**Rubber dam clamp forceps: product brief**

**Who needs it and why**
- Dentists isolate a tooth with a rubber sheet, held down by a sprung steel clamp.
- They need hand forceps that spread the clamp when squeezed, carry it into the mouth, set it over the tooth and later take it off.

**What it must fit**
- Clamps with two holes, each 2 mm across. A stiff molar clamp pushes back with 35 N on each side.
- Some clamps have no holes. These should open too.
- An instrument cassette 200 mm long inside.

**Use**
- Opens a clamp to at least 28 mm between hole centres.
- Holds any opening from 12 to 23 mm without the hand squeezing. The hand that holds the forceps sets and frees this.
- Closes by itself when let go.
- Squeeze at the middle of the grip: at most 8 N empty and 50 N with a stiff clamp.
- Reaches the back molars: at least 100 mm from the front of the grip to the clamp.
- Keeps the hand out of the line of sight: the clamp sits at least 15 mm above the plane of the handles.
- At rest, at most 100 mm over the handles.
- Mass at most 90 g.

**Environment**
- Washed and steam sterilised at 134 °C after every patient, fully assembled.
- Must pass the autoclave and corrosion tests of ISO 13402.
- No part may come loose in the mouth.

**Business**
- 4,000 a year.
- Middle price: cost matters, but dentists expect years of service.
- Made by a forge and finishing shop for hand instruments, among many other patterns.
- The volume repays simple dies, but no multi-stage press tools.

**Design reasoning**

Positions are measured from the pivot at mid-thickness, with the handles towards +x and the clamp side up. The forceps are drawn part open, with the tips 23.6 mm apart.

## Opening a clamp by squeezing

1. **Arms that do not cross.** Scissor-type arms close their tips when squeezed. Here each beak stays on the side of its own handle, and the arms are joined at a knuckle on the centre line. Squeezing the handles therefore spreads the tips.

2. **Pivot 65 mm behind the tips and 110 mm ahead of the handle ends.** The middle of the grip is 78 mm from the pivot, so a 35 N clamp needs 35 × 64 / 78 = 29 N, plus up to 4 N for the return spring.
   - With the pivot 22 mm further back, the clamp alone needs 35 × 86 / 56 = 54 N, over the 50 N limit.
   - With it 20 mm further forward, opening the tips from 2 to 28 mm moves the grips 26 × 98 / 44 = 58 mm. Added to the 52 mm over the squeezed handles, that passes the 100 mm limit.

3. **Natural stops.** The round noses of the beaks meet when shut, and the handle ends meet at full opening. The swing between them is 25.9 degrees.

## Carrying a clamp that sits above the hand

4. **Beaks with a double bend.** They rise so that the clamp sits 20.4 mm above the mid-plane of the handles. They also bulge outward, to pass the teeth in front.

5. **A tongue between two cheeks.** The raised clamp twists each arm with 35 × 20.4 = 714 N·mm. In a plain lap joint the rivet's head would have to hold the halves together against this, with about 714 / 4.7 = 150 N. A tongue bears on a cheek at each side, as a couple across the 9.4 mm knuckle, and does not prise at the head. The tongue is 1.96 mm thick in a 2.0 mm slot, and each cheek is 1.75 mm.

6. **Upright studs.** Each is 1.6 mm across, which leaves 0.4 mm in the clamp's hole for tilt. A crescent notch 0.3 mm deep on the outer side takes the rim, so the clamp cannot slide along the stud. At the top of the root radius the bending stress is 35 × 1.8 / 0.40 = 157 MPa. Behind the stud, a small outward lug and a recess that ends in a step push on clamps without holes.

## Holding any opening with one thumb

7. **A sliding loop, not a ratchet.** A ratchet holds only in steps, and its teeth are hard to clean. A loop round both shanks, drawn back by the thumb, stops wherever the shanks wedge it. A slight squeeze frees it.

8. **A vee at each end of the loop.** The shanks' outer edges slope 4 degrees a side as drawn, but 9.1 degrees with the tips 12 mm apart. Flat contact would then need a friction coefficient of tan 9.1° = 0.16, and oiled steel gives about 0.1. Both corners of each edge are bevelled at 15 degrees to the faces and wedge in a 30 degree vee. This multiplies friction by 1 / sin 15° = 3.9, so about 0.04 is enough with the loop square. The rest is for a loop pushed on askew: when oiled, slope and skew together may reach about 21 degrees, which leaves 12 degrees for skew at a 12 mm opening. A 45 degree vee would leave only 5.

9. **A captive loop.** The rivet's head stands 1.25 mm proud underneath and stops the loop in front. The outward bow of the handles stops it behind.

## Closing without a hand

10. **A coil spring 15.4 mm behind the pivot.** It works from 21.3 mm long when shut to 14.5 mm at full opening. At 40 mm from the pivot the stroke would be about 18 mm. The spring has 0.6 mm wire, 3.8 mm outside diameter, 18 active coils and 25 mm free length. Its rate is 70,000 × 0.6⁴ / (8 × 3.2³ × 18) = 1.9 N/mm, which gives 7 N shut and 20 N fully open. It is solid at 12.6 mm.

11. **Blind seats.** Each end stands over 3 mm deep in a 4 mm hole. The shanks are 5.5 mm thick, which leaves 0.75 mm of wall beside the hole, and the loop passes freely over the spring.

## Steel that takes steam

12. **Arms of stainless 420, about 44 HRC.** The highest stress worked out in an arm is at the spring seat: 33 N × 63 mm on a section modulus of about 10 mm³ gives about 210 MPa. The hardness mainly protects the studs, bevels and joint faces from wear.

13. **Slender, tapering sections.** An 8 mm round bar along the whole arm, about 195 mm, would weigh 75 g, or 150 g a pair. The beaks are mostly about 4 mm thick and the handles 5.4 by 7.3 mm, with rounded sides for the fingers.

14. **A soft rivet of stainless 304.** It resists steam without hardening, and its tail can be spread cold. Its shoulder bears on the inside of the upper cheek, so setting it clamps only that cheek and leaves the tongue free.

## Making the pieces

- **Arms:** drop forged, with mirrored impressions. Milling one from solid would start with over 1.2 kg of steel for an arm of about 35 g. The stud's boss has 5 degrees of draft, and the shank has up to 1.25 mm of stock on each face. Faces, edges, studs and notches are milled and the spring seats drilled while soft. After hardening, the joint faces are ground, and the arms polished and passivated.
- **Fork:** slotted in one plunge of a 40 mm saw. The slot's floor is the saw's own arc, 5.0 mm from the pivot, and clears the tongue by 0.3 mm.
- **Tongue:** milled from both sides. Round recesses clear the cheeks by 0.2 mm.
- **Rivet:** turned with head, journal and shoulder in one chucking, tumbled and passivated.
- **Loop:** stainless 420, laser cut from 3 mm plate as a seamless ring. The window is milled, then the ring is hardened, tumbled and passivated.
- **Spring:** coiled from hard-drawn stainless 301 with closed ends, stress relieved, preset to solid and passivated.
- **Bought in:** only bar, plate and wire.

## Putting it together

1. Slide the tongue into the fork and hold the beaks shut.
2. Thread the loop over the studs, round the bends and on to the shanks. The shut beaks are 21 mm wide and the window 23.6 mm.
3. Push the rivet in from below, support its head, spread its tail into the countersink and dress it.
4. Stand the spring in one seat, squeeze it and let it into the other.
5. Wash, lubricate, and try it with a molar clamp.

## Check against the brief

| Target | Verdict |
|---|---|
| Clamps with 2 mm holes | Met: 1.6 mm studs |
| Clamps without holes | To be tested |
| Opening 28 mm | To be tested with a stiff clamp; 31 mm between the studs, but about 30 mm between hole centres before the arms flex |
| Lock from 12 to 23 mm | To be tested with a stiff clamp, also with the loop askew on oiled shanks, and for coming free on dry ones, all with the holding hand's thumb, which must reach about 38 mm ahead of the grip at a 12 mm opening; the track reaches about 26 mm |
| Closes by itself | Met by the 7 N preload; to be confirmed after sterilising |
| Squeeze 8 N empty | Met: 4 N; about 6.5 N at the very front of the grip |
| Squeeze 50 N with a clamp | Met: 33 N; about 53 N at the very front of the grip |
| Reach 100 mm | Met: 112 mm |
| Clamp 15 mm above the handles | Met: 20.4 mm |
| 100 mm over the handles at rest | Met: 87 mm |
| 200 mm cassette | Met: 175 mm |
| 90 g | Met: 70 to 75 g |
| Steam at 134 °C, ISO 13402 | To be tested; all stainless, no glue or plating. Washing out the joint and the blind spring seats, fully assembled, is also unproved and needs a cleaning test |
| No loose parts | Loop and spring are captive; the hold of the rivet's tail, spread to 3.0 mm over a 2.1 mm hole, is to be tested |
| Middle price | Not costed; needs the forge's price at 4,000 a year |
| Years of service | Not shown; a cycle test must prove the spring and the wear of bevels and joint |

One weak spot I don't accept untried: an oiled loop pushed on more than about 12 degrees askew can still slip at a 12 mm opening, and the clamp then snaps shut in the mouth. Before release, the lock test must show that the thumb can't leave the loop so far askew. If it can, the loop needs a guide that keeps it square.

The loop's strength is open too. At a 12 mm opening the loop sits close to the pivot and carries about 210 N, which puts up to 210 / (2 × sin 15°) = 406 N on each flank of the vee. Bending in its ends, which so sharp a vee increases, must be worked out and proved by test, and the 1.2 mm wall thickened if it falls short.

Weak spots I accept:

- The 0.04 mm play in the joint lets a stud move about 0.3 mm up or down.
- The spring is highly stressed, 8 × 20 × 3.2 / (π × 0.6³) = 750 MPa, or about 970 MPa with the curvature factor of 1.29, so it is preset. There is little room for more closing force.

design.py (build123d, millimetres) builds the pieces and their assembly, and ends with product, the parts list, where each made piece names the folder of its shop programs. Its other words: bodies: what moves as one, the first standing still; joins: how the copies of a body hold; joints: a tree, each at 0 in the pose drawn; after: joints that move first; holds_by: the pair that keeps a setting, or hand, or load; stops: copies that meet at the end of a range; springs: their two ends; order: each copy with the way it comes from, and how far; show: about six seconds of the product at work; stands: false if it is held, hung or bolted down; set: formed after fitting; slack: loose by nature, but captive; along: threaded on before the wire is fixed; yearly: how many are made in a year; spec: the ratings, loads, sizes and flows of such a product.

FILE: design.py
"""Rubber dam clamp forceps, locked part of the way open. The pivot is each arm's origin; the handles point to +x."""
from functools import cache
from math import asin, atan2, cos, degrees, hypot, radians, sin, tan

from build123d import *


# Forged bar of the +y arm, from tip to handle end: centre x, y, z, width, height, fullness (2 is an ellipse)
BEAK = [(-67.2, 11.5, 18.5, 4.4, 2.4, 2.6), (-64.3, 11.9, 17, 5, 2.4, 2.6), (-61.5, 12.4, 16.2, 4.9, 2.4, 2.8),
        (-58, 13, 16, 4.2, 2.7, 2.5), (-54, 13.7, 15.6, 3.5, 3.1, 2.2), (-49.5, 14.9, 14.4, 3.8, 3.6, 2),
        (-45.5, 15.7, 11.7, 4.1, 4, 2), (-42, 15.5, 8.3, 4.3, 4.2, 2), (-38.5, 13.6, 4.9, 4.3, 4.3, 2),
        (-35, 11.2, 2.3, 4.4, 4.4, 2), (-31.5, 9.3, 0.7, 4.4, 4.5, 2), (-27, 8.3, 0.1, 4.4, 5.1, 2.2)]
SHANK = [(-21, 7.8, 0, 5.4, 6.2, 2.5), (-15, 7.2, 0, 6.8, 7.2, 2.8), (-8, 6.6, 0, 8.4, 8, 3.2), (0, 6.4, 0, 8.8, 8, 3.2),
         (9, 7, 0, 8.5, 8, 3.2), (18, 7.8, 0, 8.3, 8, 3.2), (27, 8.5, 0, 8.1, 8, 3.2), (35, 9, 0, 7.6, 7.8, 3),
         (40, 8.8, 0, 6.5, 7.3, 2.7), (44, 8.3, 0, 6, 6.9, 2.6), (47.7, 9.6, 0, 5.6, 6.6, 2.6)]
BOW = [(50.5, 13.2, 0, 4.8, 6, 2.6), (54.5, 18.2, 0, 4.3, 5.2, 2.4), (60, 22.8, 0, 4.7, 5.5, 2.2),
       (66.5, 26, 0, 5.2, 6.4, 2.1), (74, 27.7, 0, 5.4, 7, 2), (82, 27.7, 0, 5.4, 7.3, 2), (89.5, 26.1, 0, 5.2, 7.3, 2),
       (96.5, 22.8, 0, 4.9, 7.2, 2), (102, 18.4, 0, 4.5, 6.8, 2), (106, 13.4, 0, 3.9, 5.8, 2),
       (108, 9.4, 0, 2.9, 4.5, 2), (108.9, 6.6, 0, 2.1, 3.1, 2)]
END_R = 0.7
# Forged bosses, machined away: rows of y, width, height for the knuckle; foot, top and radii for the stud
KNUCKLE_BOSS = [(-6.2, 5.8, 5.4), (-4.5, 9.8, 7.2), (-2.5, 12.2, 7.6), (0, 13.6, 7.6), (2.5, 17, 7.6), (5.5, 23, 6.8)]
STUD_BOSS = (17.2, 23.4, 2.2, 1.65)
BOSS_R, BOSS_FULLNESS = 1.0, 3.5

# Shank and knuckle
THICK = 5.5
FRONT_X, TRACK_END, BOW_X = -28, 42, 56  # where the flat faces and edges run out into the forged bar
WAIST_Y, TRACK_ANGLE, FRONT_ANGLE, WAIST_R = 9.2, 4, 3, 80  # outer edge
BEVEL_W, BEVEL_ANGLE = 1.1, 15  # both bevels of the outer edge wedge in a vee of the loop
REAR_Y, REAR_ANGLE, GAP_Y, GAP_ANGLE = 3.3, 5.5, 2.5, 7.5  # inner edges, behind and ahead of the pivot
SHOULDER_X, BOW_INSIDE = 48.2, [(51.7, 12.3), (58, 17.8)]
KNUCKLE_R, ROOT_R, KNUCKLE_PLAY, HORN_Y = 4.7, 2.5, 0.2, 2.2
SLOT, TONGUE_PLAY, SAW_D, SLOT_FLOOR = 2.0, 0.04, 40, 5.0  # a tongue between two cheeks
TONGUE = SLOT - TONGUE_PLAY
PIVOT_D, TAIL_D = 3.0, 2.1  # bore of tongue and lower cheek, and hole of the upper cheek

# Tip: the stud enters the 2 mm hole of a rubber dam clamp
STUD_X, STUD_Y, STUD_FOOT, STUD_TOP = -64.2, 11.8, 17.6, 22.4
STUD_D, STUD_ROOT_R, STUD_CHAMFER, STUD_CLEAR_R = 1.6, 1.0, 0.3, 4.8
NOTCH_Z, NOTCH_W, NOTCH_DEPTH = 19.9, 1.0, 0.3  # a crescent that takes the round rim of the clamp's hole
NOSE_R, TIP_ANGLE, TIP_TAPER = 1.0, 9.5, 3
LUG_FROM, LUG_TO, LUG_Y, STEP_X, RECESS_Y, TIP_LENGTH = 1.2, 3.7, 1.6, 10.3, 1.05, 15  # from the stud, along and across
STEP_R = 1.2  # inside corners of the recess
TIP = Location((STUD_X, STUD_Y, 0), TIP_ANGLE)

# Shoulder rivet: it clamps only the upper cheek, so that setting it leaves the tongue free
PEEN_D, PEEN_H = 3.0, 0.15  # the tail, spread into a 90 degree countersink and dressed nearly flush
HEAD_D, HEAD_H, HEAD_CHAMFER = 4.5, 1.2, 0.3  # the head, underneath, is the loop's front stop
RIVET_PLAY, LEAD_IN = 0.05, 0.1  # round the journal and under the head; chamfer of the shoulder

# Spring: 7 N with the beaks shut, 20 N at full spread
SPRING_X, SPRING_D, WIRE, COILS = 15.4, 3.8, 0.6, 18
SPRING_FREE = 25
SEAT_D, SEAT_Y = 4.0, 8.2  # drilled seats, over 3 deep; the end coils stand in the drill's cone at SEAT_Y
SEAT_CONE = 1 / tan(radians(118 / 2))
SEAT_RIM = SEAT_Y - (SEAT_D - SPRING_D) / 2 * SEAT_CONE

# Lock loop: a seamless ring. The vee at each end of its window raises the friction on the shanks 3.9 times
LOOP_X, LOOP_W, LOOP_T, LOOP_R = 27, 3.0, 1.2, 2.5
LOOP_PLAY, LOOP_END_PLAY, WINDOW_R = 0.2, 0.6, 0.8  # over each face, beyond each wedged edge, in the corners
LOOP_GAP = THICK + 2 * LOOP_PLAY
LOOP_GRIP = WAIST_Y + (LOOP_X + LOOP_W / 2) * tan(radians(TRACK_ANGLE))  # wedged on both tracks
LOOP_SPAN = 2 * (LOOP_GRIP + LOOP_END_PLAY)
MID = LOOP_GAP / 2 + LOOP_T  # height of the mid-plane

# Travel
SHUT = 2 * degrees(atan2(STUD_Y, -STUD_X) - asin(NOSE_R / hypot(STUD_X, STUD_Y)))  # the noses meet
SPREAD = -6.8  # the handle ends meet
LOOP_FORWARD = ((HEAD_D + LOOP_W) / 2 - LOOP_X) / cos(radians(TRACK_ANGLE))  # against the rivet's head
LOOP_BACK = 18.5  # against the rise of the bow


def edge_point(x, y0, angle):
    """The point at x on an edge that leaves (0, y0) at that angle."""
    return x, y0 + abs(x) * tan(radians(angle))


def stations():
    """A plane square to the bar at each row, with a level x axis."""
    centres = [Vector(row[:3]) for row in BEAK + SHANK + BOW]
    spine = Edge.make_spline(centres)
    return [Plane(c, x_dir=Vector(0, 0, 1).cross(spine.tangent_at(c)), z_dir=spine.tangent_at(c)) for c in centres]


def oval(width, height, fullness):
    turns = [radians(a) for a in range(-90, 270, 15)]
    reach = [(abs(cos(t)) ** fullness + abs(sin(t)) ** fullness) ** (-1 / fullness) for t in turns]
    points = [(r * width / 2 * cos(t), r * height / 2 * sin(t)) for r, t in zip(reach, turns)]
    return Face(Wire(Edge.make_spline(points, periodic=True, parameters=list(range(len(points) + 1)))))


@cache
def forging():
    """The +y arm as forged: one bar, with a boss for the knuckle and one for the stud."""
    with BuildPart() as blank:
        loft([plane * oval(*row[3:]) for plane, row in zip(stations(), BEAK + SHANK + BOW)])
        fillet(blank.faces().filter_by(GeomType.PLANE).edges(), END_R)
        loft([Plane.XZ.offset(-y) * oval(width, height, BOSS_FULLNESS) for y, width, height in KNUCKLE_BOSS])
        fillet(blank.faces().filter_by(Plane.XZ).edges(), BOSS_R)
        foot, top, foot_r, top_r = STUD_BOSS
        with Locations((STUD_X, STUD_Y, foot)):
            Cone(foot_r, top_r, top - foot, align=(Align.CENTER, Align.CENTER, Align.MIN))
        fillet(blank.faces().sort_by(Axis.Z)[-1].edges(), BOSS_R)
    return blank.part


def shank_outline():
    """Plan of the flat part of the +y arm. Past the track it opens out, and the forged bar shows."""
    shoulder = edge_point(SHOULDER_X, REAR_Y, REAR_ANGLE)
    with BuildSketch() as plan:
        with BuildLine():
            Polyline(BOW_INSIDE[-1], (BOW_INSIDE[-1][0], 30), (TRACK_END, 30), edge_point(TRACK_END, WAIST_Y, TRACK_ANGLE),
                     (0, WAIST_Y), edge_point(FRONT_X - 1, WAIST_Y, FRONT_ANGLE), edge_point(FRONT_X - 1, GAP_Y, GAP_ANGLE),
                     (0, GAP_Y), (0, REAR_Y), shoulder)
            ThreePointArc(shoulder, *BOW_INSIDE)
        make_face()
        Circle(KNUCKLE_R)
        fillet([v for v in plan.vertices() if abs(hypot(v.X, v.Y) - KNUCKLE_R) < 0.01 and v.Y > 1], ROOT_R)
        fillet(plan.vertices().sort_by_distance((0, WAIST_Y))[0], WAIST_R)
    return plan.sketch


def tip_outline():
    """Plan of the beak's end: round nose, straight inner face, lug, and a recess that ends in a step."""
    with BuildSketch() as plan:
        with BuildLine():
            nose = CenterArc((0, 0), NOSE_R, 115, 155 - TIP_TAPER)
            inner = PolarLine(nose @ 1, TIP_LENGTH, -TIP_TAPER)
            middle = (LUG_TO + STEP_X) / 2
            Polyline(inner @ 1, ((inner @ 1).X, 4), (middle, 4), (middle, LUG_Y), (LUG_FROM, LUG_Y), nose @ 0)
        make_face()
        with Locations((LUG_TO, RECESS_Y)):
            RectangleRounded(STEP_X - LUG_TO, 4 * STEP_R, STEP_R, align=Align.MIN, mode=Mode.SUBTRACT)
    return TIP * plan.sketch


def cheek_room():
    """Plan of the recess on each side of the tongue."""
    with BuildSketch() as plan:
        Circle(KNUCKLE_R + KNUCKLE_PLAY)
        with Locations((0, HORN_Y)):
            Rectangle(4 * KNUCKLE_R, 2 * KNUCKLE_R, align=(Align.CENTER, Align.MAX))
    return plan.sketch


@cache
def arm():
    """What both arms share, on the +y side."""
    with BuildPart() as shank:
        extrude(shank_outline(), THICK / 2, both=True)
        for side in (0, -1):
            face = shank.faces().sort_by(Axis.Z)[side]
            track = [e for e in face.edges() if WAIST_Y < e.center().Y < 12 and FRONT_X < e.center().X < TRACK_END]
            chamfer(track, BEVEL_W, angle=BEVEL_ANGLE, reference=face)
    with BuildPart() as stud:
        with BuildSketch(Plane.XZ) as room:
            with Locations((STUD_D / 2, STUD_FOOT)):
                Rectangle(STUD_CLEAR_R - STUD_D / 2, 2 * THICK, align=Align.MIN)
            fillet(room.vertices().group_by(Axis.Y)[0], STUD_ROOT_R)
            Polygon((0, STUD_TOP), (STUD_D / 2 - STUD_CHAMFER, STUD_TOP), (STUD_D / 2, STUD_TOP - STUD_CHAMFER),
                    (STUD_D / 2, STUD_TOP + 2), (0, STUD_TOP + 2), align=None)
        revolve(axis=Axis.Z)
    with BuildPart() as part:
        add(forging())
        # Flat faces and edges of shank and knuckle
        with BuildPart(mode=Mode.SUBTRACT):
            with Locations((FRONT_X, 0)):
                Box(BOW_X - FRONT_X, 56, 2 * THICK, align=(Align.MIN, Align.CENTER, Align.CENTER))
            add(shank.part, mode=Mode.SUBTRACT)
        # Stud, sides of the tip, notch
        add(TIP * stud.part, mode=Mode.SUBTRACT)
        with BuildSketch():
            with Locations(TIP * Pos(TIP_LENGTH - 1, 0)):
                Rectangle(TIP_LENGTH + 4, 7, align=(Align.MAX, Align.CENTER))
            add(tip_outline(), mode=Mode.SUBTRACT)
        extrude(amount=STUD_TOP, mode=Mode.SUBTRACT)
        with BuildSketch(Location((STUD_X, STUD_Y - NOTCH_DEPTH, NOTCH_Z))):
            Rectangle(2 * STUD_D, STUD_D, align=(Align.CENTER, Align.MIN))
            Circle(STUD_D / 2, mode=Mode.SUBTRACT)
        extrude(amount=NOTCH_W, mode=Mode.SUBTRACT)
        # Spring seat
        with BuildSketch(Location((SPRING_X, 0, 0))):
            Polygon((0, 0), (SEAT_D / 2, 0), (SEAT_D / 2, SEAT_RIM), (0, SEAT_RIM + SEAT_D / 2 * SEAT_CONE), align=None)
        revolve(axis=Axis((SPRING_X, 0, 0), (0, 1, 0)), mode=Mode.SUBTRACT)
    return part.part


def make_fork_arm():
    with BuildPart() as part:
        add(arm().mirror(Plane.XZ))
        with Locations((0, SAW_D / 2 - SLOT_FLOOR)):
            Cylinder(SAW_D / 2, SLOT, mode=Mode.SUBTRACT)
        with Locations(Plane.XY.offset(THICK / 2)):
            CounterSinkHole(TAIL_D / 2, PEEN_D / 2, THICK / 2, 90)
        with Locations(Plane.YX.offset(THICK / 2)):
            CounterSinkHole(PIVOT_D / 2, PIVOT_D / 2 + LEAD_IN, THICK / 2, 90)
    return part.part


def make_tongue_arm():
    with BuildPart() as part:
        add(arm())
        for side in (1, -1):
            extrude(Pos(0, 0, side * TONGUE / 2) * cheek_room(), THICK, dir=(0, 0, side), mode=Mode.SUBTRACT)
        Hole(PIVOT_D / 2)
    return part.part


def make_rivet():
    """As set: the shoulder bears on the inside of the upper cheek, and the tail fills that cheek's hole and countersink."""
    r, face, shoulder = (PIVOT_D - RIVET_PLAY) / 2, THICK / 2, SLOT / 2
    neck = -face - RIVET_PLAY
    with BuildPart() as part:
        with BuildSketch(Plane.XZ) as profile:
            with BuildLine():
                Polyline((0, face + PEEN_H), (0, neck - HEAD_H), (HEAD_D / 2, neck - HEAD_H), (HEAD_D / 2, neck), (r, neck),
                         (r, shoulder), (TAIL_D / 2, shoulder), (TAIL_D / 2, face - (PEEN_D - TAIL_D) / 2), (PEEN_D / 2, face))
                TangentArc((0, face + PEEN_H), (PEEN_D / 2, face), tangent=(1, 0))
            make_face()
            chamfer(profile.vertices().sort_by_distance((HEAD_D / 2, neck - HEAD_H))[0], HEAD_CHAMFER)
            chamfer(profile.vertices().sort_by_distance((r, shoulder))[0], LEAD_IN)
        revolve(axis=Axis.Z)
    return part.part


def make_spring():
    with BuildPart() as part:
        with BuildSketch():
            Circle(SPRING_D / 2)
            Circle(SPRING_D / 2 - WIRE, mode=Mode.SUBTRACT)
        extrude(amount=2 * SEAT_Y)
    return part.part


def loop_outline():
    with BuildSketch() as plan:
        RectangleRounded(LOOP_SPAN + 2 * LOOP_T, LOOP_GAP + 2 * LOOP_T, LOOP_R)
    return plan.sketch


def loop_window():
    """The flanks at each end lie on the bevels of a shank."""
    slope = tan(radians(BEVEL_ANGLE))
    flank = LOOP_PLAY / slope + BEVEL_W + LOOP_END_PLAY
    end, side = LOOP_SPAN / 2, LOOP_GAP / 2
    with BuildSketch() as plan:
        Polygon((0, 0), (end, 0), (end, side - flank * slope), (end - flank, side), (0, side), align=None)
        mirror(about=Plane.XZ)
        mirror(about=Plane.YZ)
        fillet(plan.vertices(), WINDOW_R)
    return plan.sketch


def make_lock_loop():
    with BuildPart() as part:
        extrude(loop_outline(), LOOP_W / 2, both=True)
        extrude(loop_window(), LOOP_W / 2, both=True, mode=Mode.SUBTRACT)
    return part.part


if __name__ == "__main__":
    assembly = Compound(children=[
        Location((0, 0, MID)) * make_fork_arm(),  # Fork arm-1
        Location((0, 0, MID)) * make_tongue_arm(),  # Tongue arm-1
        Location((0, 0, MID)) * make_rivet(),  # Rivet-1
        Location((SPRING_X, -SEAT_Y, MID), (-90, 0, 0)) * make_spring(),  # Spring-1
        Location((LOOP_X, 0, MID), (90, 90, 0)) * make_lock_loop(),  # Lock loop-1
    ])

POLISHED = "polished stainless steel"
CLAMP_N = 35  # push of a spread molar clamp on each stud
product = {
    "name": "Rubber dam clamp forceps",
    "yearly": 4000,
    "pieces": {
        "Fork arm": {"folder": "fork_arm", "material": "stainless steel 420", "finish": POLISHED},
        "Tongue arm": {"folder": "tongue_arm", "material": "stainless steel 420", "finish": POLISHED},
        "Rivet": {"folder": "rivet", "material": "stainless steel 304", "finish": POLISHED, "set": True},
        "Spring": {"folder": "spring", "material": "stainless spring steel 301", "finish": "stainless steel"},
        "Lock loop": {"folder": "lock_loop", "material": "stainless steel 420", "finish": POLISHED},
    },
    "bodies": {"fork": ["Fork arm-1", "Rivet-1"], "tongue": ["Tongue arm-1"], "loop": ["Lock loop-1"]},
    "joins": [["Rivet-1", "Fork arm-1", "stake"]],
    "joints": [
        {"name": "pivot", "type": "hinge", "on": "fork", "moves": "tongue", "at": [0, 0, MID], "axis": [0, 0, 1],
         "range": [SPREAD, SHUT], "after": {"lock": LOOP_FORWARD}, "holds_by": ["Lock loop-1", "Tongue arm-1"]},
        {"name": "lock", "type": "slide", "on": "fork", "moves": "loop", "at": [LOOP_X, 0, MID],
         "axis": [cos(radians(TRACK_ANGLE)), -sin(radians(TRACK_ANGLE)), 0],
         "range": [LOOP_FORWARD, LOOP_BACK], "after": {"pivot": SPREAD}, "holds_by": ["Lock loop-1", "Fork arm-1"],
         "slack": True},  # a threaded-on ring, captive between head and bows, and loose sideways until the shanks wedge it
    ],
    "stops": [
        {"joint": "pivot", "at": SHUT, "between": ["Tongue arm-1", "Fork arm-1"]},
        {"joint": "pivot", "at": SPREAD, "between": ["Tongue arm-1", "Fork arm-1"]},
        {"joint": "lock", "at": LOOP_FORWARD, "between": ["Lock loop-1", "Rivet-1"]},
        {"joint": "lock", "at": LOOP_BACK, "between": ["Lock loop-1", "Fork arm-1"]},
    ],
    "springs": [{"copy": "Spring-1", "from": ["fork", [SPRING_X, -SEAT_Y, MID]], "to": ["tongue", [SPRING_X, SEAT_Y, MID]]}],
    "order": [
        {"put": ["Fork arm-1"]},
        {"put": ["Tongue arm-1"], "from": [0, 1, 0], "travel": 20},
        {"put": ["Lock loop-1"], "along": "Fork arm-1"},  # over both beaks, held shut, before the rivet's head bars the way
        {"put": ["Rivet-1"], "from": [0, 0, -1], "travel": 10},
        {"put": ["Spring-1"], "from": [0, 0, 1], "travel": 15},  # squeezed between the open shanks and let into its seats
    ],
    "show": [
        {"move": {"pivot": -2}, "seconds": 0.5},
        {"move": {"lock": LOOP_FORWARD}, "seconds": 1},
        {"move": {"pivot": SHUT}, "seconds": 1.2},
        {"move": {"pivot": SPREAD}, "seconds": 1.6},
        {"move": {"lock": 0}, "seconds": 1},
        {"move": {"pivot": 0}, "seconds": 0.7},
    ],
    "stands": False,  # held in the hand
    "spec": {"size": [175, None, None], "grams": 70,
             "loads": [{"on": name, "newtons": CLAMP_N, "way": [0, -side, 0], "at": [STUD_X, side * STUD_Y, MID + NOTCH_Z + NOTCH_W / 2]}
                       for name, side in (("Fork arm-1", -1), ("Tongue arm-1", 1))]},
}
